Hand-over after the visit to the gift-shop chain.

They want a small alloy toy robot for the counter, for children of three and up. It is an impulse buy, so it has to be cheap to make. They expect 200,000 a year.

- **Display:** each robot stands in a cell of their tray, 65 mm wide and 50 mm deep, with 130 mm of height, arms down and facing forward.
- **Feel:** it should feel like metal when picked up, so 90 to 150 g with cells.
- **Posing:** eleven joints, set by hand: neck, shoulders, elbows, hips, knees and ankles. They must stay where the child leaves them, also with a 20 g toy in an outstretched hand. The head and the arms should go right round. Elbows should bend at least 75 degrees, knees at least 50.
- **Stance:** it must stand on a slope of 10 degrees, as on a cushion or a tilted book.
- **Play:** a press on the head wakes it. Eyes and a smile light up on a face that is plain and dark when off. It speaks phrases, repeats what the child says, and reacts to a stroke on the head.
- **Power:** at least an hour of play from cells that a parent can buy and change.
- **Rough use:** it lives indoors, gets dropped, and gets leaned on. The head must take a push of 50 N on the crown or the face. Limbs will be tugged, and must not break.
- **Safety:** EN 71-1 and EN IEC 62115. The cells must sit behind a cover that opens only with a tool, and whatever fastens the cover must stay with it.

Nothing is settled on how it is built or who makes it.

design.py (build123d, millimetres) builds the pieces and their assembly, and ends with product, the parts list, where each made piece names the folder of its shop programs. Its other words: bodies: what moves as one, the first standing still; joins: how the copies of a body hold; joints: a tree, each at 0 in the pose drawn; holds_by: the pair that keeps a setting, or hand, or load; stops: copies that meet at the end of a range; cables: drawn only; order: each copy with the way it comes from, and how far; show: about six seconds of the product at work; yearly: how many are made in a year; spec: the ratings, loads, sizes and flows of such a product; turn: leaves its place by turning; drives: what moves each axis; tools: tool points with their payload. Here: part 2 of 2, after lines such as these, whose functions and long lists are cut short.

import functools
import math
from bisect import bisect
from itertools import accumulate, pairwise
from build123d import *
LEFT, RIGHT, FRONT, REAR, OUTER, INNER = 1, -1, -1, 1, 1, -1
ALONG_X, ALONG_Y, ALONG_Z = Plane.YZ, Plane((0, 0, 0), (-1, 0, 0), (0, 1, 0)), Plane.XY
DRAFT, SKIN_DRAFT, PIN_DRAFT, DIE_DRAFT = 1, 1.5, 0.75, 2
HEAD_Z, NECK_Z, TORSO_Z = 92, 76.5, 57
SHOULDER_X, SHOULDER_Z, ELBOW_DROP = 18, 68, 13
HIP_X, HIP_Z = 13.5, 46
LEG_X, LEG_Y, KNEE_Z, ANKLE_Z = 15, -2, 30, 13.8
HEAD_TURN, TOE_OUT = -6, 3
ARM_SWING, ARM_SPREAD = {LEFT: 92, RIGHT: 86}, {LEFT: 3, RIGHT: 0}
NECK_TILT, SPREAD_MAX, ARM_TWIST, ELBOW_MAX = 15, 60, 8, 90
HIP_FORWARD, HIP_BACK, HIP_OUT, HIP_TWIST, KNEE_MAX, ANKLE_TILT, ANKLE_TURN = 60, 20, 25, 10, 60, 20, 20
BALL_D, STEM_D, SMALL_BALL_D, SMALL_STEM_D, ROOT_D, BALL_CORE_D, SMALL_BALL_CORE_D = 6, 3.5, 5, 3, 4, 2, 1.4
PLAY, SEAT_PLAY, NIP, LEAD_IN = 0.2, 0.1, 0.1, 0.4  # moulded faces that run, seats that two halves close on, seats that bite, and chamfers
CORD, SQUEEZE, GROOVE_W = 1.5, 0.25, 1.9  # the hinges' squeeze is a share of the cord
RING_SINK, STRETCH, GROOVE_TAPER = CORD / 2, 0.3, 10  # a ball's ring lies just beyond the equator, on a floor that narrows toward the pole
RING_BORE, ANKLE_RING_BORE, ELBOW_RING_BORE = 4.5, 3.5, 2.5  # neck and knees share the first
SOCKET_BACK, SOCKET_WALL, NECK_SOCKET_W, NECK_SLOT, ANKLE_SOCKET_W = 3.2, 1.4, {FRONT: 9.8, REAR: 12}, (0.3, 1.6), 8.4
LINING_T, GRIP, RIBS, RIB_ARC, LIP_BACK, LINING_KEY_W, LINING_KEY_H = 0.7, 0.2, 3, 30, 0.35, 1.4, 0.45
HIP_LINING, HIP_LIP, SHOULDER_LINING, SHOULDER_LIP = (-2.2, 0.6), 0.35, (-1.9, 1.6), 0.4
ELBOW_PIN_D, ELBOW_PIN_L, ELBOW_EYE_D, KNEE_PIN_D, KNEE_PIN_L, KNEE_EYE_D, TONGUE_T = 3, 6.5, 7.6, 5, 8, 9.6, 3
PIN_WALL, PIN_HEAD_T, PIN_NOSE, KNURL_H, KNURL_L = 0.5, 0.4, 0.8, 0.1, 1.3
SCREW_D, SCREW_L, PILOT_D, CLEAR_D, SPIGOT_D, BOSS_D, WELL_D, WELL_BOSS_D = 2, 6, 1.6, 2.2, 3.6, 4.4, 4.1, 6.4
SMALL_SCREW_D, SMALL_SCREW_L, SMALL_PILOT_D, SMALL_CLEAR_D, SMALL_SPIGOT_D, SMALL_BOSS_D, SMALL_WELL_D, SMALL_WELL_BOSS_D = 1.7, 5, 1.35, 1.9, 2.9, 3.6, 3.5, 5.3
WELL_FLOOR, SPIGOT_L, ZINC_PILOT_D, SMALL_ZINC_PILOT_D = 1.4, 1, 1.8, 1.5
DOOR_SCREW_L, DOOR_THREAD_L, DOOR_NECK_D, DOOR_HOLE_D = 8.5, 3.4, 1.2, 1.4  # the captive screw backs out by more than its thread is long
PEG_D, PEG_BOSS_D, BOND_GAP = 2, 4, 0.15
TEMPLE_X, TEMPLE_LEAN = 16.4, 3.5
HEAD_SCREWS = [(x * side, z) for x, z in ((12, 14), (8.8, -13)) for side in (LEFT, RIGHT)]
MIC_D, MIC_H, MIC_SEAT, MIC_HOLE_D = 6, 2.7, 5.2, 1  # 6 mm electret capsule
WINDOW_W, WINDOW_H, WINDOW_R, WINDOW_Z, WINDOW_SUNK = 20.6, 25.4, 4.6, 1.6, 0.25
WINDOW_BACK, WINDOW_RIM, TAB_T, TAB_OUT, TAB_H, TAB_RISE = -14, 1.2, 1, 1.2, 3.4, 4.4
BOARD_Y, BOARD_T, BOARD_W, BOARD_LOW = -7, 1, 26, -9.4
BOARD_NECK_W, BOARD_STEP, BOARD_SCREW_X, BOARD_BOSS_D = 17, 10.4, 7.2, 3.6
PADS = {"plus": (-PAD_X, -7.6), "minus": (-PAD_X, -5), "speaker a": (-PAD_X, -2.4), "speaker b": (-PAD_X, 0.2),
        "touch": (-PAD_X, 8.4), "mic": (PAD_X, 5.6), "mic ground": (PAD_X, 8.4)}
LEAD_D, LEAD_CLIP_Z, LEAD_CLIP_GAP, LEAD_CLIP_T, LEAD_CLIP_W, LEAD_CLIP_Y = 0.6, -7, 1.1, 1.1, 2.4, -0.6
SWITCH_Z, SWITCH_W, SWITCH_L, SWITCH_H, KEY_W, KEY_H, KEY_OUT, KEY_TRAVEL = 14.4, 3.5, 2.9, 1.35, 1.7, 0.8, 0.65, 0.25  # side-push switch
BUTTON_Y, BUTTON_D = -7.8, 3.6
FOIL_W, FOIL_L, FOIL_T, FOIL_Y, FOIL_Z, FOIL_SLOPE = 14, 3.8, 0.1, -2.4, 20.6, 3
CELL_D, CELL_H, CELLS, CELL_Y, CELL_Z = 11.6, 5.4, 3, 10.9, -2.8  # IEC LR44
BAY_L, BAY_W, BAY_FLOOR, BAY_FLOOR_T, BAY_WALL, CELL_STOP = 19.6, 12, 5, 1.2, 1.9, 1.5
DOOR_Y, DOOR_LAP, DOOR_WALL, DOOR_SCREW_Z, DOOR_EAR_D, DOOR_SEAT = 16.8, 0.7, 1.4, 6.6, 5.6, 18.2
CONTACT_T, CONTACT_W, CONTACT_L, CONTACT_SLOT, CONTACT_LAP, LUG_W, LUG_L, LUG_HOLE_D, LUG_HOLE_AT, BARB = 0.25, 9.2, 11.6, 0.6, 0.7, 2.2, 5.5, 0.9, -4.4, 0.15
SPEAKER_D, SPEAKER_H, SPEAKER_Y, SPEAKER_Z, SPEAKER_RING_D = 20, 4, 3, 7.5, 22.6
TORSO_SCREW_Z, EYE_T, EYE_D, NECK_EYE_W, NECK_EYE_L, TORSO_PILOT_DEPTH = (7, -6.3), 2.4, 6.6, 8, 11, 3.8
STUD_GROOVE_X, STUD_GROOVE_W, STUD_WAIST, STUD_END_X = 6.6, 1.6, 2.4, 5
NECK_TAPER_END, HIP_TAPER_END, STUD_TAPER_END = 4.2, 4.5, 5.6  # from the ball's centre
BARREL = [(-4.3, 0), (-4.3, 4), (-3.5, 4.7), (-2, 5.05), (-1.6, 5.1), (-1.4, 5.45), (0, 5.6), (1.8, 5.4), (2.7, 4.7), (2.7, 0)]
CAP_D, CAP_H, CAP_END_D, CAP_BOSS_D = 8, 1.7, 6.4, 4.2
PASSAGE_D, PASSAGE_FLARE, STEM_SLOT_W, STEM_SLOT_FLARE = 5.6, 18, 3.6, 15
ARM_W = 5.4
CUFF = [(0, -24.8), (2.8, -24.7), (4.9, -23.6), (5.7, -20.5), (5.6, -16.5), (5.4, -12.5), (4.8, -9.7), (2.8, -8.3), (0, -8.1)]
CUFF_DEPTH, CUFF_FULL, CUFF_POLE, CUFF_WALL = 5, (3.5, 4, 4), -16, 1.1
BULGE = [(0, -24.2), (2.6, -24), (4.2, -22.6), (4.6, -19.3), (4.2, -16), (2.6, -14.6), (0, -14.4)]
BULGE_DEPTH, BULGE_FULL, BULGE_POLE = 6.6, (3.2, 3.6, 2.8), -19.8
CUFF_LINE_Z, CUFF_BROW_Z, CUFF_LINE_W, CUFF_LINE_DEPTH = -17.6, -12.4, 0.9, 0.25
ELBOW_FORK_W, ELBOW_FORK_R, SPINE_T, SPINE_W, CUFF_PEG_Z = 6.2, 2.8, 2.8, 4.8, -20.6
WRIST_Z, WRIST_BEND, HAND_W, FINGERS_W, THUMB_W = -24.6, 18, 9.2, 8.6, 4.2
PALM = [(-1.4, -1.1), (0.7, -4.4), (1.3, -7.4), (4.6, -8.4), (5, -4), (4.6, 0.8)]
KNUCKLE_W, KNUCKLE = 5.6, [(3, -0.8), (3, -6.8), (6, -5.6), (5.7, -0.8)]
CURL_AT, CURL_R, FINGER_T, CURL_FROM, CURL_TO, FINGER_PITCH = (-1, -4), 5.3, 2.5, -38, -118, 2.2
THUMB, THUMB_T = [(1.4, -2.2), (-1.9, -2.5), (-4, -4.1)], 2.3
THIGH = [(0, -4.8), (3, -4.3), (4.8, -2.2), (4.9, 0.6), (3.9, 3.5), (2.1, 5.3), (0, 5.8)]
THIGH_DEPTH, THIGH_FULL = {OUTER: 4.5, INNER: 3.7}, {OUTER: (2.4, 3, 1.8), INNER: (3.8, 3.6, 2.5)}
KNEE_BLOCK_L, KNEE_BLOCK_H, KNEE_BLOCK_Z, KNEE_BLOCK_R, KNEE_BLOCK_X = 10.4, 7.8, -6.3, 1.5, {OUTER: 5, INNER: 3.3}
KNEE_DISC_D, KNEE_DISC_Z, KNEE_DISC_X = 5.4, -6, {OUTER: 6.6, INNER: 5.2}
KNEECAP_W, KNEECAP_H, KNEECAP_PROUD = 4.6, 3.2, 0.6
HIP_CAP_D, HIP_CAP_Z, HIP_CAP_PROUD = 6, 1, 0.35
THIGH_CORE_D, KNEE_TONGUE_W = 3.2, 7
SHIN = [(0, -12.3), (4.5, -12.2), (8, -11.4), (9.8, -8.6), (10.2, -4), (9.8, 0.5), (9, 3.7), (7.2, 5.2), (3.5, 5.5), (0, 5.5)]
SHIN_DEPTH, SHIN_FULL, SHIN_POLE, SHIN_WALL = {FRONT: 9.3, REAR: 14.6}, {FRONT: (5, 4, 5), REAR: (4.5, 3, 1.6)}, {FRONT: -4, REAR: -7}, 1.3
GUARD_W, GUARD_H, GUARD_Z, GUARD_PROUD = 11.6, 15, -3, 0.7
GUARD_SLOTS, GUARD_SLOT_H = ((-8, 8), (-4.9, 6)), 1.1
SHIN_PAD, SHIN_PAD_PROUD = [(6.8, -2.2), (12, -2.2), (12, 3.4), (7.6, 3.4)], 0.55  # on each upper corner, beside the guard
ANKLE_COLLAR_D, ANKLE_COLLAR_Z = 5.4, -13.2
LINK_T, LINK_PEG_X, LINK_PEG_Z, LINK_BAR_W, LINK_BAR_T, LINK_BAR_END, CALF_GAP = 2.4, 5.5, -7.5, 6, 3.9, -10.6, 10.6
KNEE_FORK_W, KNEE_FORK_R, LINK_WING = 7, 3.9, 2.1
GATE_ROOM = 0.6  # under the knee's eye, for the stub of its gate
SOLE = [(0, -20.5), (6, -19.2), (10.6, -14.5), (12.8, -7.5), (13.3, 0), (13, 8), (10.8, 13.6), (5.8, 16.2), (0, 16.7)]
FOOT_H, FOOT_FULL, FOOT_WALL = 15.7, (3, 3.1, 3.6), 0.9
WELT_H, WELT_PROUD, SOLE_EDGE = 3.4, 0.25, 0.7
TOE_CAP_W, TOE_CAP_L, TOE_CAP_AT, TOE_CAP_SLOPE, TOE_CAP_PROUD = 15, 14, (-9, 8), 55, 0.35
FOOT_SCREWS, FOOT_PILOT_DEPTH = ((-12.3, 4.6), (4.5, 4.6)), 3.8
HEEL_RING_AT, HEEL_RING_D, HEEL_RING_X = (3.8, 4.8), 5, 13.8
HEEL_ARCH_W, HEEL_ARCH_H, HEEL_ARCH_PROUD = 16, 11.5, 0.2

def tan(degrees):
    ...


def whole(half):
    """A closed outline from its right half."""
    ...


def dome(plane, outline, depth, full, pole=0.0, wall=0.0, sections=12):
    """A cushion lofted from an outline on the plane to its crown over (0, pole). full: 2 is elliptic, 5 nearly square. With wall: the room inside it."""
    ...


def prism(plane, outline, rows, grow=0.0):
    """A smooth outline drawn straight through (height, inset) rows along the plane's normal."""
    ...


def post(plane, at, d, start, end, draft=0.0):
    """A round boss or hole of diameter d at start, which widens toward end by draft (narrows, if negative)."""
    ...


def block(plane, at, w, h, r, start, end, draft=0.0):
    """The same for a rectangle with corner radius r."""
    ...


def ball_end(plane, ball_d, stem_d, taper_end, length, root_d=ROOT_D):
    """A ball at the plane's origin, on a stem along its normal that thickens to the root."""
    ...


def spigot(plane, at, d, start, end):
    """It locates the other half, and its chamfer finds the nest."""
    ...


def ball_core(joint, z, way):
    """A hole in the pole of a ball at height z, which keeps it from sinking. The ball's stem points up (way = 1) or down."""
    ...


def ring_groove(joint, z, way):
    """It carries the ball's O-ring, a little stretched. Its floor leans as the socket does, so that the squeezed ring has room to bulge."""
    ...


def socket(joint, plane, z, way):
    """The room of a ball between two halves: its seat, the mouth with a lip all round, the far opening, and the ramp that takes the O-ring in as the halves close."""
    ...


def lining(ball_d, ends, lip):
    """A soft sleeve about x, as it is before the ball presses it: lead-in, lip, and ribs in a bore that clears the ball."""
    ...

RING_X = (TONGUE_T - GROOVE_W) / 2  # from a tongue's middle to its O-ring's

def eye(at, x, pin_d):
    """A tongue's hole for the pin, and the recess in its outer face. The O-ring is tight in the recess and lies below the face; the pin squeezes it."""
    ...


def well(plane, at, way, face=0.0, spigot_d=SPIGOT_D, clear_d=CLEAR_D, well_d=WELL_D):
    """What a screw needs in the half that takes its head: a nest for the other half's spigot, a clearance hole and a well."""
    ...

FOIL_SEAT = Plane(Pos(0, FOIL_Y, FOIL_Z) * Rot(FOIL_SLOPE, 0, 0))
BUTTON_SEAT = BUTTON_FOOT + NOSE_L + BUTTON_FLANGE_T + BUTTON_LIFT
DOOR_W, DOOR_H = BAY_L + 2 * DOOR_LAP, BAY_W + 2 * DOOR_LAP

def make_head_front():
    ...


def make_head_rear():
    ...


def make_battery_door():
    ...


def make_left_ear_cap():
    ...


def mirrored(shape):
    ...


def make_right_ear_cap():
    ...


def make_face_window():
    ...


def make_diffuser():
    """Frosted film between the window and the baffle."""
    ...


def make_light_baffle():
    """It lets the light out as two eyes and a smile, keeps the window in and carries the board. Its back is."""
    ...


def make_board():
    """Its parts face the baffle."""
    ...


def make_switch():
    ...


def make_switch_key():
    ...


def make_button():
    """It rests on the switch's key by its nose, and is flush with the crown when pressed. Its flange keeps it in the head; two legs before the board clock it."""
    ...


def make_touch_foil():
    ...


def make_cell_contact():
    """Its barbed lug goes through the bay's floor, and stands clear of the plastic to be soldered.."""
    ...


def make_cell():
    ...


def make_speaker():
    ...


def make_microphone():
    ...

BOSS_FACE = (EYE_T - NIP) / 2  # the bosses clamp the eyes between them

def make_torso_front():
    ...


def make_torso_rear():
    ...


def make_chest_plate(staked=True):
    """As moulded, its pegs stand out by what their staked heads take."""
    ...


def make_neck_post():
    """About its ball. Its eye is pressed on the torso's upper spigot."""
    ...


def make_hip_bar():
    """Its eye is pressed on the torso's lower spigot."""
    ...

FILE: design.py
def make_shoulder_stud():
    """About its ball. The flats near its tail key it in the torso."""
    with BuildPart() as part:
        add(ball_end(Plane.ZY, SMALL_BALL_D, SMALL_STEM_D, STUD_TAPER_END, SHOULDER_X - STUD_END_X))
        chamfer(part.edges().filter_by(GeomType.CIRCLE).sort_by(Axis.X)[0], 0.3)
        with Locations(*((STUD_GROOVE_X + (STUD_GROOVE_W - PLAY) / 2 - SHOULDER_X, 0, way * (STUD_WAIST / 2 + 1)) for way in (1, -1))):
            Box(STUD_GROOVE_W, 5, 2, mode=Mode.SUBTRACT)
        add(post(ALONG_X, (0, 0), SMALL_BALL_CORE_D, SMALL_BALL_D / 2, -0.4, -DRAFT), mode=Mode.SUBTRACT)
    return part.part


# ---------------------------------------------------------------- Arms

BARREL_END, SHOULDER_BORE = BARREL[-1][0], SMALL_BALL_D + 2 * LINING_T


def stem_slot():
    """Where the stud's stem swings as the arm is spread."""
    with BuildPart() as part:
        with BuildSketch(Plane.XZ):
            end = math.radians(SPREAD_MAX + 8)
            start = (1.3 / math.sin(end), 0)
            Polygon(start, (start[0] - 8 * math.cos(end), 8 * math.sin(end)), (-8, 7), (-8, 0), align=None)
        extrude(amount=4, both=True)
        add(block(ALONG_X, (0, 4), STEM_SLOT_W, 20, 0, 1, -9, STEM_SLOT_FLARE), mode=Mode.INTERSECT)
    return part.solid()


def shoulder_bore():
    """For the lining and its key, and for the cap."""
    front = SHOULDER_LINING[0]
    return [post(ALONG_X, (0, 0), SHOULDER_BORE, front, 4, PIN_DRAFT),
            block(ALONG_X, (0, -SHOULDER_BORE / 2), LINING_KEY_W + PLAY, 2 * (LINING_KEY_H + SEAT_PLAY), 0.3, front, 4, PIN_DRAFT)]


def lining_notch():
    return block(ALONG_X, (0, 3), STEM_SLOT_W - SEAT_PLAY, 6, 0, -3, 0.65)


def make_shoulder_lining():
    """Notched for the stem, and keyed so that the notch stays at the arm's slot.."""
    with BuildPart() as part:
        add(lining(SMALL_BALL_D, SHOULDER_LINING, SHOULDER_LIP))
        add(block(ALONG_X, (0, -SHOULDER_BORE / 2), LINING_KEY_W, 2 * LINING_KEY_H, 0.3, *SHOULDER_LINING))
        add(lining_notch(), mode=Mode.SUBTRACT)
    return part.part


def make_upper_arm():
    with BuildPart() as part:
        with BuildSketch():
            Polygon(*BARREL, align=None)
            fillet([v for v in vertices() if v.Y > 3 and not -2.1 < v.X < -1.3 and v.X], 0.8)
        revolve(axis=Axis.X)
        with BuildPart():
            with BuildSketch(ALONG_X), Locations((0, -ELBOW_DROP)):
                Rectangle(ARM_W, ELBOW_DROP, align=(Align.CENTER, Align.MIN))
                Circle(ELBOW_EYE_D / 2)
            extrude(amount=TONGUE_T / 2, both=True)
            fillet(edges().filter_by(Axis.X, reverse=True), 0.4)
        # Bore, passage for the ball, and the elbow's eye
        add(shoulder_bore(), mode=Mode.SUBTRACT)
        add(post(ALONG_X, (0, 0), PASSAGE_D, SHOULDER_LINING[0], -5, PASSAGE_FLARE), mode=Mode.SUBTRACT)
        add(stem_slot(), mode=Mode.SUBTRACT)
        add(eye((0, -ELBOW_DROP), 0, ELBOW_PIN_D), mode=Mode.SUBTRACT)
    return part.part


def make_shoulder_cap():
    with BuildPart() as part:
        with BuildSketch():
            top, foot, plug = BARREL_END + CAP_H, SHOULDER_LINING[1] + SEAT_PLAY, (SHOULDER_BORE - BOND_GAP / 3) / 2
            Polygon((foot, 0), (foot, plug), (BARREL_END, plug), (BARREL_END, CAP_D / 2),
                    (BARREL_END + 0.7, CAP_D / 2), (top, CAP_END_D / 2), (top, CAP_BOSS_D / 2), (top + 0.5, CAP_BOSS_D / 2 - 0.5), (top + 0.6, 0), align=None)
        revolve(axis=Axis.X)
        Sphere((SMALL_BALL_D + PLAY) / 2, rotation=(0, 90, 0), mode=Mode.SUBTRACT)  # the ball's seat
        add(post(ALONG_X, (0, 0), 2.4, 0, top - 1), mode=Mode.SUBTRACT)
    return part.part


WRIST = Pos(0, 0, WRIST_Z) * Rot(0, WRIST_BEND, 0)


def pad(profile, width, edge):
    """A profile in the hand's plane, drawn to both sides with draft, its edges rounded."""
    with BuildPart() as part:
        extrude(profile, amount=width / 2, both=True, taper=DRAFT)
        fillet(faces().filter_by(Axis.Y).edges(), edge)
    return part.part


def hand():
    """Palm, knuckle plate, thumb and four curled fingers, hanging from the wrist."""
    with BuildSketch(Plane.XZ) as palm:
        Polygon(*PALM, align=None)
        fillet(vertices(), 1.2)
    with BuildSketch(Plane.XZ) as knuckle:
        Polygon(*KNUCKLE, align=None)
        fillet(vertices(), 0.9)
    with BuildSketch(Plane.XZ) as thumb:
        SlotArc(Edge.make_three_point_arc(*THUMB), THUMB_T)
    with BuildSketch(Plane.XZ) as fingers:
        SlotArc(Edge.make_circle(CURL_R, Plane(CURL_AT), CURL_TO, CURL_FROM), FINGER_T)
    with BuildPart() as part:
        add(pad(fingers.sketch, FINGERS_W, 0.9))
        for y in (-FINGER_PITCH, 0, FINGER_PITCH):
            start = Plane((CURL_AT[0], y, CURL_AT[1]), (1, 0, 0), (0, -1, 0)).rotated((0, 22 - CURL_TO, 0))
            add(Solid.make_torus(CURL_R + FINGER_T / 2, 0.5, start, major_angle=CURL_FROM - CURL_TO + 44), mode=Mode.SUBTRACT)
        add([pad(palm.sketch, HAND_W, 1), pad(knuckle.sketch, KNUCKLE_W, 0.6), pad(thumb.sketch, THUMB_W, 0.8)])
    return part.part


def fork(width, r, eye_d, pin_d, room=PLAY):
    """Two cheeks about a hinge pin along x, on a base. They only guide the tongue, and leave room under its eye."""
    floor = eye_d / 2 + room
    with BuildPart() as part:
        with BuildSketch(ALONG_X):
            Circle(r)
            Rectangle(2 * r, eye_d / 2 + 1.6, align=(Align.CENTER, Align.MAX))
        extrude(amount=width / 2, both=True)
        Box(TONGUE_T + PLAY, 10, 2 * floor, mode=Mode.SUBTRACT)
        chamfer([e for e in edges().filter_by(GeomType.CIRCLE) if abs(e.center().X) < width / 2 - 0.1], 0.3)  # leads the tongue in
        add(post(ALONG_X, (0, 0), pin_d, -width, width), mode=Mode.SUBTRACT)
    return part.part


def make_forearm():
    """The hand, on a spine with the elbow's fork. The cuff hides spine and fork."""
    with BuildPart() as part:
        add(WRIST * hand())
        add(block(ALONG_Z, (0, 0), SPINE_T, SPINE_W, 0.8, -ELBOW_DROP - ELBOW_EYE_D / 2 - 1, WRIST_Z - 2))
        with Locations((0, 0, -ELBOW_DROP)):
            add(fork(ELBOW_FORK_W, ELBOW_FORK_R, ELBOW_EYE_D, ELBOW_PIN_D))
        add(post(ALONG_X, (0, CUFF_PEG_Z), PEG_D + BOND_GAP, -3, 3), mode=Mode.SUBTRACT)
    return part.part


def cuff_body(half, wall=0.0):
    with BuildPart() as body:
        add(dome(ALONG_X, whole(CUFF), half * CUFF_DEPTH, CUFF_FULL, CUFF_POLE, wall))
        if half == OUTER:
            add(dome(ALONG_X, whole(BULGE), BULGE_DEPTH, BULGE_FULL, BULGE_POLE, wall))
    return body.solid()


def cuff_seam_cuts():
    """A slot for the upper arm, whose ends are the elbow's stops, and a hole for the wrist."""
    edge = ARM_W / 2 + 0.02  # the slot lies open in front
    return [block(ALONG_X, (edge - 5, 5 - ELBOW_DROP - edge), 10, 10, 0, -TONGUE_T / 2 - PLAY, TONGUE_T / 2 + PLAY),
            block(ALONG_Z, (0, 0), SPINE_T + BOND_GAP, SPINE_W + BOND_GAP, 0.8, CUFF_PEG_Z - 2.2, WRIST_Z - 1)]


@functools.cache
def cuff(half):
    with BuildPart() as part:
        add(cuff_body(half))
        add(block(ALONG_X, (-5, CUFF_BROW_Z), 5, CUFF_LINE_W, 0, 0, half * 8, DRAFT) - cuff_body(half, CUFF_LINE_DEPTH), mode=Mode.SUBTRACT)
        if half == INNER:
            add(block(ALONG_X, (0, CUFF_LINE_Z), 14, CUFF_LINE_W, 0, -2, -8, DRAFT) - cuff_body(half, CUFF_LINE_DEPTH), mode=Mode.SUBTRACT)
        add(cuff_body(half, CUFF_WALL) - post(ALONG_X, (0, CUFF_PEG_Z), PEG_BOSS_D, half * SPINE_T / 2, half * 8, DRAFT), mode=Mode.SUBTRACT)
        add(cuff_seam_cuts(), mode=Mode.SUBTRACT)
        if half == OUTER:  # a peg through the spine into the other half
            add(post(ALONG_X, (0, CUFF_PEG_Z), PEG_D, SPINE_T / 2, -SPINE_T / 2 - 1.8))
        else:
            add(post(ALONG_X, (0, CUFF_PEG_Z), PEG_D + BOND_GAP, 0, CUFF_WALL - CUFF_DEPTH + 0.1), mode=Mode.SUBTRACT)
    return part.part


def make_left_outer_cuff():
    return cuff(OUTER)


def make_left_inner_cuff():
    return cuff(INNER)


def make_right_outer_cuff():
    return mirrored(cuff(OUTER))


def make_right_inner_cuff():
    return mirrored(cuff(INNER))


# ---------------------------------------------------------------- Legs

KNEE_DROP, TONGUE_X = KNEE_Z - HIP_Z, LEG_X - HIP_X


def hip_bore(grow=0.0):
    return [post(ALONG_X, (0, 0), BALL_D + 2 * LINING_T + BOND_GAP / 3 + grow, HIP_LINING[1], -6, PIN_DRAFT), Solid.make_sphere((BALL_D + PLAY + grow) / 2, ALONG_X)]


def make_hip_lining():
    return lining(BALL_D, HIP_LINING, HIP_LIP)


@functools.cache
def make_left_thigh():
    with BuildPart() as part:
        for half in (OUTER, INNER):
            add(dome(ALONG_X, whole(THIGH), half * THIGH_DEPTH[half], THIGH_FULL[half], -0.5))
        add(post(ALONG_X, (0, HIP_CAP_Z), HIP_CAP_D, 1, 6, -DRAFT) & dome(ALONG_X, whole(THIGH), THIGH_DEPTH[OUTER], THIGH_FULL[OUTER], -0.5, -HIP_CAP_PROUD))
        split(bisect_by=ALONG_X.offset(HIP_LINING[0]))  # this flat's rim stops the spread leg on the torso
        for half in (OUTER, INNER):
            with BuildPart():
                add(block(ALONG_X, (LEG_Y, KNEE_BLOCK_Z), KNEE_BLOCK_L, KNEE_BLOCK_H, KNEE_BLOCK_R, 0, half * KNEE_BLOCK_X[half], -DRAFT))
                fillet(faces().sort_by(Axis((0, 0, 0), (half, 0, 0)))[-1].edges(), 0.9)
            with BuildPart():
                add(post(ALONG_X, (LEG_Y, KNEE_DISC_Z), KNEE_DISC_D, half * 2, half * KNEE_DISC_X[half], -DRAFT))
                fillet(faces().sort_by(Axis((0, 0, 0), (half, 0, 0)))[-1].edges(), 0.8 if half == OUTER else 0.3)
        face = LEG_Y - KNEE_BLOCK_L / 2
        add(block(ALONG_Y, (-0.8, KNEE_BLOCK_Z), KNEECAP_W, KNEECAP_H, 0.9, face + 0.3, face - KNEECAP_PROUD, -25))
        # The knee's tongue, the lining's bore, the ball's seat and a core hole
        with BuildSketch(ALONG_X.offset(TONGUE_X)), Locations((LEG_Y, KNEE_DROP)):
            Rectangle(KNEE_TONGUE_W, 8, align=(Align.CENTER, Align.MIN))
            Circle(KNEE_EYE_D / 2)
        extrude(amount=TONGUE_T / 2, both=True)
        add(eye((LEG_Y, KNEE_DROP), TONGUE_X, KNEE_PIN_D), mode=Mode.SUBTRACT)
        add(hip_bore(), mode=Mode.SUBTRACT)
        add(post(ALONG_X, (LEG_Y, KNEE_DISC_Z), THIGH_CORE_D, -KNEE_DISC_X[INNER], KNEE_DISC_X[OUTER] - 2, -DRAFT), mode=Mode.SUBTRACT)
    return part.part


def make_right_thigh():
    return mirrored(make_left_thigh())


LINK_PEGS = [(side * LINK_PEG_X, LINK_PEG_Z) for side in (LEFT, RIGHT)]


def make_shin_link():
    """The knee's fork and the ankle's ball."""
    with BuildPart() as part:
        add(fork(KNEE_FORK_W, KNEE_FORK_R, KNEE_EYE_D, KNEE_PIN_D, GATE_ROOM))
        add(block(ALONG_Y, (0, LINK_PEG_Z), 2 * (LINK_PEG_X + LINK_WING), 2 * LINK_WING, 1.8, -LINK_T / 2, LINK_T / 2))
        add(block(ALONG_Z, (0, 0), LINK_BAR_W, LINK_BAR_T, 0.6, -KNEE_EYE_D / 2 - 1, LINK_BAR_END))
        add(post(ALONG_Z, (0, 0), STEM_D, LINK_BAR_END, ANKLE_Z - KNEE_Z))
        with Locations((0, 0, ANKLE_Z - KNEE_Z)):
            Sphere(BALL_D / 2)
        add([post(ALONG_Y, at, PEG_D + BOND_GAP, -2, 2) for at in LINK_PEGS], mode=Mode.SUBTRACT)
        add([ring_groove("ankle", ANKLE_Z - KNEE_Z, 1), ball_core("ankle", ANKLE_Z - KNEE_Z, 1)], mode=Mode.SUBTRACT)
    return part.part


def shin_body(half, wall=0.0):
    return dome(ALONG_Y, whole(SHIN), half * SHIN_DEPTH[half], SHIN_FULL[half], SHIN_POLE[half], wall)


def ankle_collar(half):
    """Half of the low cone round the ankle's stem."""
    return post(ALONG_Z, (0, 0), ANKLE_COLLAR_D, ANKLE_COLLAR_Z, SHIN[0][1] + 0.5, 60).split(ALONG_Y, Keep.TOP if half == REAR else Keep.BOTTOM)


def shin_room(half):
    """The hollow, less the bosses that hold the link."""
    with BuildPart() as room:
        add(shin_body(half, SHIN_WALL))
        add([post(ALONG_Y, at, PEG_BOSS_D, half * LINK_T / 2, half * 16, PIN_DRAFT) for at in LINK_PEGS], mode=Mode.SUBTRACT)
    return room.part


def shin_seam_cuts(half):
    """A hole for the ankle's stem, and room for the thigh. In front, the end of a slot stops the straight knee; behind, a sill stops the bent one."""
    stem = post(ALONG_Z, (0, 0), STEM_D + SEAT_PLAY, -10, -14)
    if half == FRONT:
        return [stem, block(ALONG_Z, (0, 0), TONGUE_T + 2 * PLAY, KNEE_TONGUE_W + 0.04, 0, 2, 8)]
    sill = Plane(Rot(90 - KNEE_MAX, 0, 0)).offset(-KNEE_BLOCK_L / 2 - 0.02)
    return [stem, block(ALONG_Y, (0, 3), CALF_GAP, 10, 0, 0, 16, -DRAFT).split(sill, Keep.TOP)]


def make_shin_front():
    with BuildPart() as guard:
        add(block(ALONG_Y, (0, GUARD_Z), GUARD_W, GUARD_H, 1.6, -3, -12, -DRAFT))
        add([block(ALONG_Y, (0, z), w, GUARD_SLOT_H, 0.5, -3, -12) for z, w in GUARD_SLOTS], mode=Mode.SUBTRACT)
        add(shin_body(FRONT, -GUARD_PROUD), mode=Mode.INTERSECT)
    with BuildPart() as pads:
        with BuildSketch(Plane.XZ):
            Polygon(*SHIN_PAD, align=None)
            fillet(vertices(), 0.8)
            mirror(about=Plane.YZ)
        extrude(amount=12, taper=DRAFT)
        add(shin_body(FRONT, -SHIN_PAD_PROUD), mode=Mode.INTERSECT)
    with BuildPart() as part:
        add(shin_body(FRONT))
        add([guard.part, pads.part, ankle_collar(FRONT)])
        add(shin_room(FRONT), mode=Mode.SUBTRACT)
        add(shin_seam_cuts(FRONT), mode=Mode.SUBTRACT)
        add([post(ALONG_Y, at, PEG_D, -LINK_T / 2, LINK_T / 2 + 2.4, -PIN_DRAFT) for at in LINK_PEGS])
    return part.part


def make_shin_rear():
    with BuildPart() as part:
        add(shin_body(REAR))
        add(ankle_collar(REAR))
        add(shin_room(REAR), mode=Mode.SUBTRACT)
        add(shin_seam_cuts(REAR), mode=Mode.SUBTRACT)
        add([post(ALONG_Y, at, PEG_D + BOND_GAP, LINK_T / 2, 8, -PIN_DRAFT) for at in LINK_PEGS], mode=Mode.SUBTRACT)
    return part.part


def foot_body(wall=0.0):
    return dome(ALONG_Z, whole(SOLE), FOOT_H, FOOT_FULL, 0, wall)


def above_sole(half, wall=0.0):
    """All that lies on one side of the seam and over the sole, which rises a little from the seam for draft."""
    return block(ALONG_X, (0, 20 + wall), 60, 40, 0, 0, half * 20, -PIN_DRAFT)


@functools.cache
def foot_skin():
    with BuildPart() as part:
        add(foot_body())
        toe = Plane((0, *TOE_CAP_AT), (1, 0, 0), (0, -1, tan(TOE_CAP_SLOPE)))
        with BuildPart():
            with BuildSketch(toe):
                RectangleRounded(TOE_CAP_W, TOE_CAP_L, 5)
            extrude(amount=14)
            add(foot_body(-TOE_CAP_PROUD), mode=Mode.INTERSECT)
        split(bisect_by=Plane.XY.offset(WELT_H - 1))
        add(prism(ALONG_Z, whole(SOLE), [(-0.2, SOLE_EDGE), (SOLE_EDGE, 0), (WELT_H, 0.1)], WELT_PROUD))
    return part.solid()


def foot_well(at):
    return well(ALONG_X, at, INNER, 0, SMALL_SPIGOT_D, SMALL_CLEAR_D, SMALL_WELL_D)


@functools.cache
def foot(half):
    """Half of a left foot. The screws go in from the inner side."""
    far = half * 16
    with BuildPart() as room:
        add(foot_body(FOOT_WALL))
        add(above_sole(half, FOOT_WALL), mode=Mode.INTERSECT)
        add(block(ALONG_X, (0, ANKLE_Z - SOCKET_BACK + 5), ANKLE_SOCKET_W, 10, 2.4, 0, far, PIN_DRAFT), mode=Mode.SUBTRACT)
        for y, z in FOOT_SCREWS:
            if half == OUTER:
                add(post(ALONG_X, (y, z), SMALL_BOSS_D, 0, far, DRAFT), mode=Mode.SUBTRACT)
            else:
                add(block(ALONG_X, (y, z - 2), SMALL_WELL_BOSS_D, SMALL_WELL_BOSS_D + 4, 2.5, 0, far, DRAFT), mode=Mode.SUBTRACT)
    with BuildPart() as part:
        add(foot_skin())
        add(above_sole(half), mode=Mode.INTERSECT)
        if half == OUTER:
            arch = block(ALONG_X, (HEEL_RING_AT[0], HEEL_ARCH_H - 10), HEEL_ARCH_W, 20, HEEL_ARCH_W / 2 - 1, 5, 16, -DRAFT)
            add(arch.split(Plane.XY.offset(WELT_H - 0.5)) & foot_body(-HEEL_ARCH_PROUD))
            add(post(ALONG_X, HEEL_RING_AT, HEEL_RING_D, HEEL_RING_X, HEEL_RING_X - 2, 5))
            add(post(ALONG_X, HEEL_RING_AT, HEEL_RING_D - 2, HEEL_RING_X - 0.3, HEEL_RING_X + 1, 10), mode=Mode.SUBTRACT)
        add(room.part, mode=Mode.SUBTRACT)
        add(socket("ankle", ALONG_X, ANKLE_Z, 1), mode=Mode.SUBTRACT)
        if half == OUTER:
            add([spigot(ALONG_X, at, SMALL_SPIGOT_D, 0, -SPIGOT_L) for at in FOOT_SCREWS])
            add([post(ALONG_X, at, SMALL_ZINC_PILOT_D, -SPIGOT_L, FOOT_PILOT_DEPTH, -PIN_DRAFT) for at in FOOT_SCREWS], mode=Mode.SUBTRACT)
        else:
            add([cut for at in FOOT_SCREWS for cut in foot_well(at)], mode=Mode.SUBTRACT)
    return part.part


def make_left_outer_foot():
    return foot(OUTER)


def make_left_inner_foot():
    return foot(INNER)


def make_right_outer_foot():
    return mirrored(foot(OUTER))


def make_right_inner_foot():
    return mirrored(foot(INNER))


# ---------------------------------------------------------------- Standard parts

def make_screw(d, length):
    """Pan-head thread-forming screw with a cross recess."""
    with BuildPart() as part:
        with BuildSketch(Plane.XZ):
            Polygon((0, -length), (0.3 * d, -length), (d / 2, 0.4 * d - length), (d / 2, 0),
                    (0.95 * d, 0), (0.95 * d, 0.48 * d), (0.65 * d, 0.83 * d), (0, 0.83 * d), align=None)
        revolve(axis=Axis.Z)
        with BuildSketch(Plane.XY.offset(0.83 * d)):
            Rectangle(d, 0.25 * d)
            Rectangle(0.25 * d, d)
        extrude(amount=-0.45 * d, mode=Mode.SUBTRACT)
    return part.part


def make_door_screw():
    """Captive: between head and thread it has a plain neck, which slides in the door."""
    with BuildPart() as part:
        add(make_screw(SMALL_SCREW_D, DOOR_SCREW_L))
        with BuildSketch():
            Circle(SMALL_SCREW_D)
            Circle(DOOR_NECK_D / 2, mode=Mode.SUBTRACT)
        extrude(amount=DOOR_THREAD_L - DOOR_SCREW_L, mode=Mode.SUBTRACT)
    return part.part


def make_ring(bore):
    """An O-ring, as it is before it is squeezed."""
    with BuildPart() as part:
        Torus((bore + CORD) / 2, CORD / 2)
    return part.part


def make_pin(d, length):
    """A tubular hinge pin, about the face under its head. Its nose opens the O-ring, and its knurl bites into the fork's outer cheek."""
    r, bore = d / 2, d / 2 - PIN_WALL
    with BuildPart() as part:
        with BuildSketch(Plane.XZ):
            Polygon((bore, -length), (r - 0.35, -length), (r, PIN_NOSE - length), (r, 0), (r + PIN_WALL, 0), (r + PIN_WALL, PIN_HEAD_T), (bore, PIN_HEAD_T), align=None)
        revolve(axis=Axis.Z)
        with BuildSketch(), PolarLocations(r + KNURL_H - 0.14, 4 * d):
            RegularPolygon(0.14, 3)
        extrude(amount=-KNURL_L)
    return part.part


# ---------------------------------------------------------------- Places

SIDES = {"left": LEFT, "right": RIGHT}
HEAD = Pos(0, 0, HEAD_Z) * Rot(0, 0, HEAD_TURN)
CHEST = Pos(0, 0, TORSO_Z)
ARM = {side: Pos(side * SHOULDER_X, 0, SHOULDER_Z) * Rot(-ARM_SWING[side], 0, 0) * Rot(0, -side * ARM_SPREAD[side], 0) for side in SIDES.values()}
HIP = {side: Pos(side * HIP_X, 0, HIP_Z) for side in SIDES.values()}
KNEE = {side: Pos(side * LEG_X, LEG_Y, KNEE_Z) for side in SIDES.values()}
FOOT = {side: Pos(side * LEG_X, LEG_Y, 0) * Rot(0, 0, side * TOE_OUT) for side in SIDES.values()}
OUTWARD = {LEFT: Rot(0, 0, 0), RIGHT: Rot(0, 0, 180)}  # turns a piece that both sides share
TO_REAR, TO_FRONT, TO_LEFT = Rot(-90, 0, 0), Rot(90, 0, 0), Rot(0, 90, 0)  # where a piece's +z points
EAR_PLACE = {side: HEAD * Pos(side * (TEMPLE_X + 0.02), 0, 0) * Rot(0, side * TEMPLE_LEAN, 0) for side in SIDES.values()}
BOARD = HEAD * Pos(0, BOARD_Y + BOARD_T, 0) * TO_FRONT
SWITCH = BOARD * Pos(0, SWITCH_Z, BOARD_T)
SPEAKER = HEAD * Pos(0, SPEAKER_Y, SPEAKER_Z) * TO_FRONT
MIC = EAR_PLACE[LEFT] * Pos(MIC_SEAT - MIC_H, 0, 0) * TO_LEFT
FOIL = HEAD * FOIL_SEAT.location * Pos(0, 0, -FOIL_T)
CONTACT = {side: HEAD * Plane((side * BAY_L / 2, BAY_FLOOR, CELL_Z), (0, 1, 0), (-side, 0, 0)).location for side in SIDES.values()}
SCREW_SEAT = SPIGOT_L + WELL_FLOOR

if __name__ == "__main__":
    screw, cell, contact = make_screw(SCREW_D, SCREW_L), make_cell(), make_cell_contact()
    elbow_pin, knee_pin = make_pin(ELBOW_PIN_D, ELBOW_PIN_L), make_pin(KNEE_PIN_D, KNEE_PIN_L)
    stud, upper_arm, cap, forearm = make_shoulder_stud(), make_upper_arm(), make_shoulder_cap(), make_forearm()
    small_screw, link, shin_front, shin_rear = make_screw(SMALL_SCREW_D, SMALL_SCREW_L), make_shin_link(), make_shin_front(), make_shin_rear()
    ring, ankle_ring, elbow_ring = make_ring(RING_BORE), make_ring(ANKLE_RING_BORE), make_ring(ELBOW_RING_BORE)
    shoulder_lining, hip_lining = make_shoulder_lining(), make_hip_lining()
    both = (LEFT, RIGHT)
    assembly = Compound(children=[
        CHEST * make_torso_rear(),  # Torso rear-1
        CHEST * make_torso_front(),  # Torso front-1
        CHEST * make_chest_plate(),  # Chest plate-1
        Pos(0, 0, NECK_Z) * make_neck_post(),  # Neck post-1
        Pos(0, 0, HIP_Z) * make_hip_bar(),  # Hip bar-1
        *[Pos(side * SHOULDER_X, 0, SHOULDER_Z) * OUTWARD[side] * stud for side in both],  # Shoulder stud
        *[CHEST * Pos(0, BOSS_FACE + SCREW_SEAT, z) * TO_REAR * screw for z in TORSO_SCREW_Z],  # Shell screw
        HEAD * make_head_front(),  # Head front-1
        HEAD * make_head_rear(),  # Head rear-1
        *[HEAD * Pos(x, SCREW_SEAT, z) * TO_REAR * screw for x, z in HEAD_SCREWS],  # Shell screw
        EAR_PLACE[LEFT] * make_left_ear_cap(),  # Left ear cap-1
        EAR_PLACE[RIGHT] * make_right_ear_cap(),  # Right ear cap-1
        HEAD * make_face_window(),  # Face window-1
        HEAD * Pos(0, WINDOW_BACK, WINDOW_Z) * TO_REAR * make_diffuser(),  # Diffuser-1

        HEAD * make_light_baffle(),  # Light baffle-1
        BOARD * make_board(),  # Board-1
        *[HEAD * Pos(side * BOARD_SCREW_X, BOARD_Y + BOARD_T, WINDOW_Z) * TO_REAR * small_screw for side in both],  # Small screw
        SWITCH * make_switch(),  # Switch-1
        SWITCH * make_switch_key(),  # Switch key-1
        HEAD * make_button(),  # Button-1
        FOIL * make_touch_foil(),  # Touch foil-1
        MIC * make_microphone(),  # Microphone-1
        SPEAKER * make_speaker(),  # Speaker-1
        *[CONTACT[side] * contact for side in both],  # Cell contact
        *[HEAD * Pos((CELLS / 2 - k) * CELL_H, CELL_Y, CELL_Z) * Rot(0, -90, 0) * cell for k in range(CELLS)],  # Cell
        HEAD * make_battery_door(),  # Battery door-1
        HEAD * Pos(0, DOOR_SEAT, DOOR_SCREW_Z) * TO_REAR * make_door_screw(),  # Door screw-1
        *[ARM[side] * OUTWARD[side] * upper_arm for side in both],  # Upper arm
        *[ARM[side] * OUTWARD[side] * shoulder_lining for side in both],  # Shoulder lining
        *[ARM[side] * OUTWARD[side] * Pos(RING_X, 0, -ELBOW_DROP) * TO_LEFT * elbow_ring for side in both],  # Elbow ring
        *[ARM[side] * OUTWARD[side] * cap for side in both],  # Shoulder cap
        *[ARM[side] * OUTWARD[side] * forearm for side in both],  # Forearm
        *[ARM[side] * OUTWARD[side] * Pos(ELBOW_FORK_W / 2, 0, -ELBOW_DROP) * TO_LEFT * elbow_pin for side in both],  # Hinge pin
        ARM[LEFT] * make_left_outer_cuff(),  # Left outer cuff-1
        ARM[LEFT] * make_left_inner_cuff(),  # Left inner cuff-1
        ARM[RIGHT] * make_right_outer_cuff(),  # Right outer cuff-1
        ARM[RIGHT] * make_right_inner_cuff(),  # Right inner cuff-1
        HIP[LEFT] * make_left_thigh(),  # Left thigh-1
        HIP[RIGHT] * make_right_thigh(),  # Right thigh-1
        *[HIP[side] * OUTWARD[side] * hip_lining for side in both],  # Hip lining
        *[KNEE[side] * OUTWARD[side] * Pos(RING_X, 0, 0) * TO_LEFT * ring for side in both],  # Friction ring
        *[FOOT[side] * Pos(0, 0, ANKLE_Z - RING_SINK) * ankle_ring for side in both],  # Ankle ring
        Pos(0, 0, NECK_Z + RING_SINK) * ring,  # Friction ring-3
        *[KNEE[side] * OUTWARD[side] * link for side in both],  # Shin link
        *[KNEE[side] * OUTWARD[side] * Pos(KNEE_FORK_W / 2, 0, 0) * TO_LEFT * knee_pin for side in both],  # Knee pin
        *[KNEE[side] * shin_front for side in both],  # Shin front
        *[KNEE[side] * shin_rear for side in both],  # Shin rear
        FOOT[LEFT] * make_left_outer_foot(),  # Left outer foot-1
        FOOT[LEFT] * make_left_inner_foot(),  # Left inner foot-1
        FOOT[RIGHT] * make_right_outer_foot(),  # Right outer foot-1
        FOOT[RIGHT] * make_right_inner_foot(),  # Right inner foot-1
        *[FOOT[side] * Pos(-side * SCREW_SEAT, y, z) * Rot(0, -side * 90, 0) * small_screw for side in both for y, z in FOOT_SCREWS],  # Small screw
    ])


def point(place, *at):
    return [round(v, 3) for v in (place * Pos(*at)).position]


def way(place, *along):
    return [round(v, 5) for v in (place * Pos(*along)).position - place.position]


def made(material, finish, *names, **more):
    return {name: {"folder": name.lower().replace(" ", "_"), "material": material, "finish": finish, **more} for name in names}


def lead(finish, *stations):
    """A lead inside the head, through (place, point, direction) stations."""
    return {"d": LEAD_D, "finish": finish, "through": [["head", point(place, *at), way(place, *along)] for place, at, along in stations]}


def to_clip(pad_name, layer, side, y):
    """From its pad a lead to the rear shell makes a loop behind the board, in a layer of its own, and ends in the clip."""
    loop_y, x = BOARD_Y + BOARD_T + 2 + layer * (LEAD_D + 0.1), side * (LEAD_CLIP_GAP - LEAD_D) / 2
    stations = [((-10.2 + 0.7 * layer, loop_y, PADS[pad_name][1] + 4), (0.2, 0, 1)), ((-6.5, loop_y, 8), (0.5, 0, 1)), ((0, loop_y, 11), (1, 0, 0)), ((8, loop_y, 3), (0, 0, -1)),
                ((5, loop_y, -7.8), (-0.2, 0, -1)), ((2.4 + x, (loop_y + y) / 2, -11), (-1, 0.6, 0)), ((x, y, LEAD_CLIP_Z - 1.2), (0, 0, 1)), ((x, y, LEAD_CLIP_Z + 1.2), (0, 0, 1))]
    return [pad_of(pad_name), *((HEAD, at, along) for at, along in stations)]


def cell_lead(finish, pad_name, layer, side):
    return lead(finish, *to_clip(pad_name, layer, side, -0.25), (HEAD, (side * 3, -0.6, CELL_Z - 0.4), (side, 0, 0.1)), (CONTACT[side], (LUG_HOLE_AT + LUG_HOLE_D, 0, CONTACT_T / 2), (0, 0, -1)))


def speaker_lead(pad_name, layer, side):
    return lead("blue plastic", *to_clip(pad_name, layer, side, 0.4), (HEAD, (side * 0.6, 0.2, CELL_Z), (side * 0.2, -0.1, 1)), (SPEAKER, (side * 2, -7, 2.6), (side * 0.4, 1, -0.3)))


def mic_lead(finish, pad_name, x, z):
    """It has a loop, so that the microphone can be glued into its ear cap beside the head."""
    return lead(finish, pad_of(pad_name), (HEAD, (x, -3.9, PADS[pad_name][1] - 3), (0, 0, -1)), (HEAD, (x, -4.4, -5.5), (0, 0, -1)), (HEAD, (x, -2.3, -7.6), (0, 1, 0)),
                (HEAD, (x, -0.2, -5.5), (0, 0, 1)), (HEAD, (x + 2.4, 0, z - 0.4), (1, 0, 0.2)), (MIC, (-z, 0, 0), (0, 0, 1)))


def pad_of(name):
    return HEAD, (PADS[name][0], BOARD_Y + BOARD_T, PADS[name][1]), (0, 1, 0)


def arm_joints(name, side, n):
    """The shoulder's lean swings the arm about the stud, its turn spreads the arm and its tilt rolls it. The arm passes the head only when spread."""
    spread = sorted(side * (limit - ARM_SPREAD[side]) for limit in (0, SPREAD_MAX))
    return [
        {"name": f"{name} shoulder", "type": "ball", "on": "torso", "moves": f"{name} upper arm", "at": point(ARM[side], 0, 0, 0), "axis": way(ARM[side], 0, -1, 0),
         "range": {"lean": [-180, 180], "turn": spread, "tilt": [-ARM_TWIST, ARM_TWIST]},
         "after": {f"{name} shoulder.turn": side * 40}, "holds_by": [f"Shoulder lining-{n}", f"Shoulder stud-{n}"]},
        {"name": f"{name} elbow", "type": "hinge", "on": f"{name} upper arm", "moves": f"{name} forearm", "at": point(ARM[side], 0, 0, -ELBOW_DROP),
         "axis": way(ARM[side], -1, 0, 0), "range": [0, ELBOW_MAX],
         "after": {f"{name} shoulder.turn": side * 30}, "holds_by": [f"Elbow ring-{n}", f"Hinge pin-{n}"]},
    ]


def leg_joints(name, side, n):
    return [
        {"name": f"{name} hip", "type": "ball", "on": "torso", "moves": f"{name} thigh", "at": point(HIP[side], 0, 0, 0), "axis": [-1, 0, 0],
         "range": {"turn": [-HIP_BACK, HIP_FORWARD], "tilt": [-HIP_TWIST, HIP_TWIST], "lean": sorted((0, side * HIP_OUT))},
         "lifted": True, "holds_by": [f"Hip lining-{n}", "Hip bar-1"]},
        {"name": f"{name} knee", "type": "hinge", "on": f"{name} thigh", "moves": f"{name} shin", "at": point(KNEE[side], 0, 0, 0), "axis": [1, 0, 0],
         "range": [0, KNEE_MAX], "lifted": True, "holds_by": [f"Friction ring-{n}", f"Knee pin-{n}"]},
        {"name": f"{name} ankle", "type": "ball", "on": f"{name} shin", "moves": f"{name} foot", "at": point(FOOT[side], 0, 0, ANKLE_Z), "axis": [0, 0, 1],
         "range": {"tilt": [-ANKLE_TILT, ANKLE_TILT], "lean": [-ANKLE_TILT, ANKLE_TILT], "turn": [-ANKLE_TURN, ANKLE_TURN]},
         "after": {f"{name} hip.lean": side * 10}, "lifted": True, "holds_by": [f"Ankle ring-{n}", f"{name.title()} outer foot-1"]},
    ]


def put(copies, direction=None, travel=30, **more):
    return {"put": [copies] if isinstance(copies, str) else copies, **({"from": direction, "travel": travel} if direction else {}), **more}


def arm_steps(name, side, n):
    out, back = way(ARM[side], side, 0, 0), way(ARM[side], -side, 0, 0)
    return {"group": f"{name} arm", "steps": [
        put(f"Upper arm-{n}"), put(f"Shoulder lining-{n}", out), put(f"Shoulder cap-{n}", out), put(f"Elbow ring-{n}", out),
        put(f"Forearm-{n}", way(ARM[side], 0, 0, -1)), put(f"Hinge pin-{n}", out),
        put(f"{name.title()} outer cuff-1", out), put(f"{name.title()} inner cuff-1", back)]}


def leg_steps(name, side, n):
    out, back = way(FOOT[side], side, 0, 0), way(FOOT[side], -side, 0, 0)
    return {"group": f"{name} leg", "steps": [
        put(f"{name.title()} thigh-1"), put(f"Hip lining-{n}", [-side, 0, 0]), put(f"Friction ring-{n}", [side, 0, 0]),
        put(f"Shin link-{n}", [0, 0, -1]), put(f"Knee pin-{n}", [side, 0, 0]), put(f"Shin front-{n}", [0, -1, 0]), put(f"Shin rear-{n}", [0, 1, 0]),
        put(f"Ankle ring-{n}", [0, 0, -1]), put(f"{name.title()} outer foot-1", out), put(f"{name.title()} inner foot-1", back), put(foot_screws(n), back)]}


def arm_pose(name, swing=0, spread=0, elbow=0):
    return {f"{name} shoulder.lean": swing, f"{name} shoulder.turn": spread, f"{name} elbow": elbow}


def leg_pose(name, forward=0, sideways=0, knee=0, ankle=0):
    return {f"{name} hip.turn": forward, f"{name} hip.lean": sideways, f"{name} knee": knee, f"{name} ankle.lean": ankle}


def foot_screws(n):
    return [f"Small screw-{2 * n + 1}", f"Small screw-{2 * n + 2}"]


YELLOW, GREY, BLACK = "#f5dc28", "#8e8e92", "#1e1e20"
LIMBS = [("left", LEFT, 1), ("right", RIGHT, 2)]
BEHIND, AHEAD = way(HEAD, 0, 1, 0), way(HEAD, 0, -1, 0)
HEAD_SCREW_COPIES, CELL_COPIES = [f"Shell screw-{n}" for n in range(3, 7)], [f"Cell-{n + 1}" for n in range(CELLS)]
SWITCH_UNIT = "side-push tactile switch 3.5 x 2.9, 12 V 50 mA, 2.2 N"

product = {
    "name": "Small alloy toy robot",
    "yearly": 200000,
    "pieces": {
        **made("zinc", f"{YELLOW} paint", "Torso front", "Torso rear"),
        **made("zinc", f"{GREY} paint", "Left outer foot", "Left inner foot", "Right outer foot", "Right inner foot"),
        **made("ABS", f"{YELLOW} plastic", "Head front", "Head rear", "Battery door"),
        **made("ABS", f"{GREY} plastic", "Left ear cap", "Right ear cap", "Button", "Left outer cuff", "Left inner cuff", "Right outer cuff", "Right inner cuff"),
        **made("ABS", f"{GREY} plastic", "Chest plate", set=True),
        **made("ABS", f"{BLACK} plastic", "Light baffle", "Upper arm", "Shoulder cap", "Forearm", "Left thigh", "Right thigh", "Shin front", "Shin rear"),
        **made("acetal (POM)", f"{BLACK} plastic", "Neck post", "Shoulder stud", "Hip bar", "Shin link"),
        **made("TPU", "black rubber", "Shoulder lining", "Hip lining"),  # 85 Shore A
        **made("PC", "#141416 plastic", "Face window"),  # smoked: black until the LEDs light
        **made("PET", "white plastic", "Diffuser"),
        **made("copper", "copper", "Touch foil"),
        **made("stainless spring steel 301", "nickel", "Cell contact", flexible=True),
        **made("FR4", "green plastic", "Board"),
        "Shell screw": {"bought": f"TAPPING {SCREW_D}x{SCREW_L}"},
        "Door screw": {"bought": f"captive pan-head screw for plastics {SMALL_SCREW_D} x {DOOR_SCREW_L}, thread {DOOR_THREAD_L} long", "finish": "zinc steel", "material": "steel", "grams": 0.15,
                       "threads": [{"male": True, "d": SMALL_SCREW_D, "pitch": -0.75, "from": [0, 0, DOOR_THREAD_L - DOOR_SCREW_L], "to": [0, 0, -DOOR_SCREW_L]}]},
        "Friction ring": {"bought": f"ORING {RING_BORE}x{CORD}"},
        "Ankle ring": {"bought": f"ORING {ANKLE_RING_BORE}x{CORD}"},
        "Elbow ring": {"bought": f"ORING {ELBOW_RING_BORE}x{CORD}"},
        "Small screw": {"bought": f"TAPPING {SMALL_SCREW_D}x{SMALL_SCREW_L}"},
        "Hinge pin": {"bought": f"knurled tubular pin with a flat head {ELBOW_PIN_D} x {ELBOW_PIN_L}", "finish": "nickel", "material": "steel", "grams": 0.22},
        "Knee pin": {"bought": f"knurled tubular pin with a flat head {KNEE_PIN_D} x {KNEE_PIN_L}", "finish": "nickel", "material": "steel", "grams": 0.48},
        "Cell": {"bought": "LR44 alkaline button cell 1.5 V 120 mAh", "finish": "nickel", "material": "steel", "grams": 2},
        "Speaker": {"bought": "film-cone speaker 20 x 4, 32 ohm 0.25 W", "finish": "black plastic", "material": "steel", "grams": 2.2},
        "Microphone": {"bought": "electret microphone capsule 6 x 2.7, 4.5 V 0.5 mA", "finish": "aluminium", "material": "aluminium", "grams": 0.2},
        "Switch": {"bought": SWITCH_UNIT, "finish": "nickel", "material": "steel", "grams": 0.03},
        "Switch key": {"bought": SWITCH_UNIT, "finish": "black plastic", "material": "PA6", "grams": 0.01},
    },
    "bodies": {
        "torso": ["Torso rear-1", "Torso front-1", "Chest plate-1", "Neck post-1", "Friction ring-3", "Hip bar-1", "Shoulder stud-1", "Shoulder stud-2", "Shell screw-1", "Shell screw-2"],
        "head": ["Head front-1", "Head rear-1", "Left ear cap-1", "Right ear cap-1", "Face window-1", "Diffuser-1", "Light baffle-1",
                 "Board-1", "Small screw-1", "Small screw-2", "Switch-1", "Touch foil-1", "Microphone-1", "Speaker-1",
                 "Cell contact-1", "Cell contact-2", "Battery door-1", "Door screw-1", *CELL_COPIES, *HEAD_SCREW_COPIES],
        "button": ["Button-1", "Switch key-1"],  # the button only rests on the key, and can lift off it by BUTTON_LIFT
        **{body: copies for name, side, n in LIMBS for body, copies in {
            f"{name} upper arm": [f"Upper arm-{n}", f"Shoulder cap-{n}", f"Shoulder lining-{n}", f"Elbow ring-{n}"],
            f"{name} forearm": [f"Forearm-{n}", f"Hinge pin-{n}", f"{name.title()} outer cuff-1", f"{name.title()} inner cuff-1"],
            f"{name} thigh": [f"{name.title()} thigh-1", f"Hip lining-{n}", f"Friction ring-{n}"],
            f"{name} shin": [f"Shin link-{n}", f"Knee pin-{n}", f"Ankle ring-{n}", f"Shin front-{n}", f"Shin rear-{n}"],
            f"{name} foot": [f"{name.title()} outer foot-1", f"{name.title()} inner foot-1", *foot_screws(n)],
        }.items()},
    },
    # ABS is glued to ABS with solvent. The foil and the diffuser are self-adhesive; speaker, microphone and hip linings take cyanoacrylate.
    "joins": [
        ["Chest plate-1", "Torso front-1", "stake"], ["Light baffle-1", "Head front-1", "glue"], ["Touch foil-1", "Head front-1", "glue"],
        ["Speaker-1", "Head rear-1", "glue"], ["Microphone-1", "Left ear cap-1", "glue"], ["Switch-1", "Board-1", "solder"], ["Diffuser-1", "Light baffle-1", "glue"],
        ["Neck post-1", "Torso front-1", "press"], ["Hip bar-1", "Torso front-1", "press"],
        *[join for name, side, n in LIMBS for join in (
            [f"Shoulder cap-{n}", f"Upper arm-{n}", "glue"],
            [f"Hinge pin-{n}", f"Forearm-{n}", "press"], [f"Knee pin-{n}", f"Shin link-{n}", "press"],
            [f"{name.title()} outer cuff-1", f"{name.title()} inner cuff-1", "glue"], [f"{name.title()} outer cuff-1", f"Forearm-{n}", "glue"],
            [f"Shin front-{n}", f"Shin rear-{n}", "glue"], [f"Hip lining-{n}", f"{name.title()} thigh-1", "glue"],
            [f"Hip lining-{n}", "Hip bar-1", "snap"], [f"Shoulder lining-{n}", f"Shoulder stud-{n}", "snap"])],  # the ball still turns in its snap
    ],
    # The balls' ranges are their working ranges. Each goes further before its shells or its stem meet something, a hip most: 78 forward, 118 back and 34 outward
    "joints": [
        {"name": "neck", "type": "ball", "on": "torso", "moves": "head", "at": [0, 0, NECK_Z], "axis": [0, 0, 1],
         "range": {"tilt": [-NECK_TILT, NECK_TILT], "lean": [-NECK_TILT, NECK_TILT], "turn": [-180, 180]}, "holds_by": ["Friction ring-3", "Head front-1"]},
        *[joint for limb in LIMBS for joint in arm_joints(*limb) + leg_joints(*limb)],
        {"name": "button", "type": "slide", "on": "head", "moves": "button", "at": point(HEAD, 0, BUTTON_Y, BUTTON_SEAT), "axis": [0, 0, -1],
         "range": [0, KEY_TRAVEL], "holds_by": ["Switch key-1", "Switch-1"]},  # the switch's dome springs it back
    ],
    "stops": [
        {"joint": "button", "at": KEY_TRAVEL, "between": ["Switch key-1", "Switch-1"]},
        *[stop for name, side, n in LIMBS for stop in (
            {"joint": f"{name} elbow", "at": 0, "between": [f"{name.title()} outer cuff-1", f"Upper arm-{n}"]},
            {"joint": f"{name} elbow", "at": ELBOW_MAX, "between": [f"{name.title()} outer cuff-1", f"Upper arm-{n}"]},
            {"joint": f"{name} knee", "at": 0, "between": [f"Shin front-{n}", f"{name.title()} thigh-1"]},
            {"joint": f"{name} knee", "at": KNEE_MAX, "between": [f"Shin rear-{n}", f"{name.title()} thigh-1"]})],
    ],
    "drives": [],  # every joint is posed by hand and held by friction
    # One rail: 4.5 V from three LR44 cells, by the red and black leads and a diode against reversed cells. At play it gives 17 mA in the mean
    # and 45 mA on peaks, so that it stays over 3 V on part-used cells (3.9 V, 15 ohm). At that drain the cells give some 30 mAh.
    # The controller drives the three LEDs and, by a bridged amplifier and two blue leads, the speaker (75 mW on peaks). It reads the button's switch,
    # the microphone (white and black leads, and a gain stage) and the touch foil (yellow lead). No lead leaves the head.
    # Board, speaker, microphone and foil are soldered into one set on the bench. The four leads to the rear shell are 60 to 70 mm long and leave
    # the board at one edge, so that the shells lie side by side while the two lugs are soldered. Their slack lies in a loop behind the board.
    "cables": [
        cell_lead("red plastic", "plus", 0, LEFT),
        cell_lead("black plastic", "minus", 1, RIGHT),
        speaker_lead("speaker a", 2, LEFT),
        speaker_lead("speaker b", 3, RIGHT),
        lead("yellow plastic", pad_of("touch"), (HEAD, (-9.6, -3.7, 10.2), (0.7, 0, 0.7)), (HEAD, (-5, -3.4, 13), (1, 0, 0.2)), (HEAD, (2, -2.8, 14), (1, 0, 0.3)), (FOIL, (5, 0, 0), (0, 0, 1))),
        mic_lead("white plastic", "mic", 11.5, -1.2),
        mic_lead("black plastic", "mic ground", 12.2, 1.2),
    ],
    "order": [
        {"group": "circuit", "steps": [put("Board-1"), put(["Switch-1", "Switch key-1"], AHEAD)]},
        {"group": "ear", "steps": [put("Left ear cap-1"), put("Microphone-1", way(EAR_PLACE[LEFT], -1, 0, 0))]},
        {"group": "back", "steps": [put("Head rear-1"), put(["Cell contact-1", "Cell contact-2"], BEHIND), put("Speaker-1", AHEAD)]},
        {"group": "neck", "steps": [put("Neck post-1"), put("Friction ring-3", [0, 0, 1])]},
        {"group": "head", "steps": [
            put("Head front-1"), put("Face window-1", BEHIND), put("Button-1", path=[[0, 0, -4.6], way(HEAD, 0, 25, 0)]), put("Diffuser-1", BEHIND), put("Light baffle-1", BEHIND),
            put("@circuit", BEHIND), put(["Small screw-1", "Small screw-2"], BEHIND), put("Touch foil-1", path=[[0, 0, -2], way(HEAD, 0, 20, 0)]),
            put("@ear", BEHIND), put("Right ear cap-1", BEHIND), put("@neck", BEHIND), put("@back", BEHIND), put(HEAD_SCREW_COPIES, BEHIND)]},
        {"group": "chest", "steps": [put("Torso front-1"), put("Chest plate-1", [0, -1, 0])]},
        *[steps(*limb) for steps in (arm_steps, leg_steps) for limb in LIMBS],
        put("@chest"), put("@head", [0, 1, 0], 50), put(["Shoulder stud-1", "Shoulder stud-2", "Hip bar-1"], [0, 1, 0]),
        put("Torso rear-1", [0, 1, 0], 40), put(["Shell screw-1", "Shell screw-2"], [0, 1, 0]),
        *[put(f"@{name} {limb}", [side, 0, 0]) for limb in ("arm", "leg") for name, side, n in LIMBS],
        *[put(copy, BEHIND) for copy in CELL_COPIES],
        put("Battery door-1", BEHIND, turn={"at": point(HEAD, 0, DOOR_Y + 3, CELL_Z - DOOR_H / 2), "axis": way(HEAD, -1, 0, 0), "angle": 40}), put("Door screw-1", BEHIND),
    ],
    "tools": [{"on": f"Forearm-{n}", "at": point(ARM[side] * OUTWARD[side] * WRIST, CURL_AT[0], 0, CURL_AT[1] - 2), "payload_kg": 0.02} for name, side, n in LIMBS],
    "show": [
        {"move": {"button": KEY_TRAVEL}, "seconds": 0.3},
        {"move": {"button": 0}, "light": True, "seconds": 0.3},
        {"move": {"neck.turn": 40, "neck.tilt": 8, **arm_pose("left", 0, 45, 20), **arm_pose("right", 0, -45, 20)}, "seconds": 1},
        {"move": {"neck.turn": -35, "neck.tilt": -8, **arm_pose("left", 45, 45, 60), **arm_pose("right", -45, -45, 80)}, "seconds": 1.1},
        {"move": {"neck.turn": 15, "neck.tilt": 0, "left elbow": 10, **leg_pose("left", 55, 10, 35, 15)}, "seconds": 1},
        {"move": {"neck.lean": -8, **arm_pose("left", -45, 45, 80), **arm_pose("right", 45, -45, 60), **leg_pose("left")}, "seconds": 0.9},
        {"move": {"neck.turn": -15, "right elbow": 10, **leg_pose("right", 55, -10, 35, 15)}, "seconds": 0.9},
        {"move": {"neck.turn": 0, "neck.lean": 0, **arm_pose("left"), **arm_pose("right"), **leg_pose("right")}, "seconds": 0.9},
    ],
    "spec": {"size": [None, None, 115], "grams": 124, "volts": 4.5, "run_hours": 1},
}
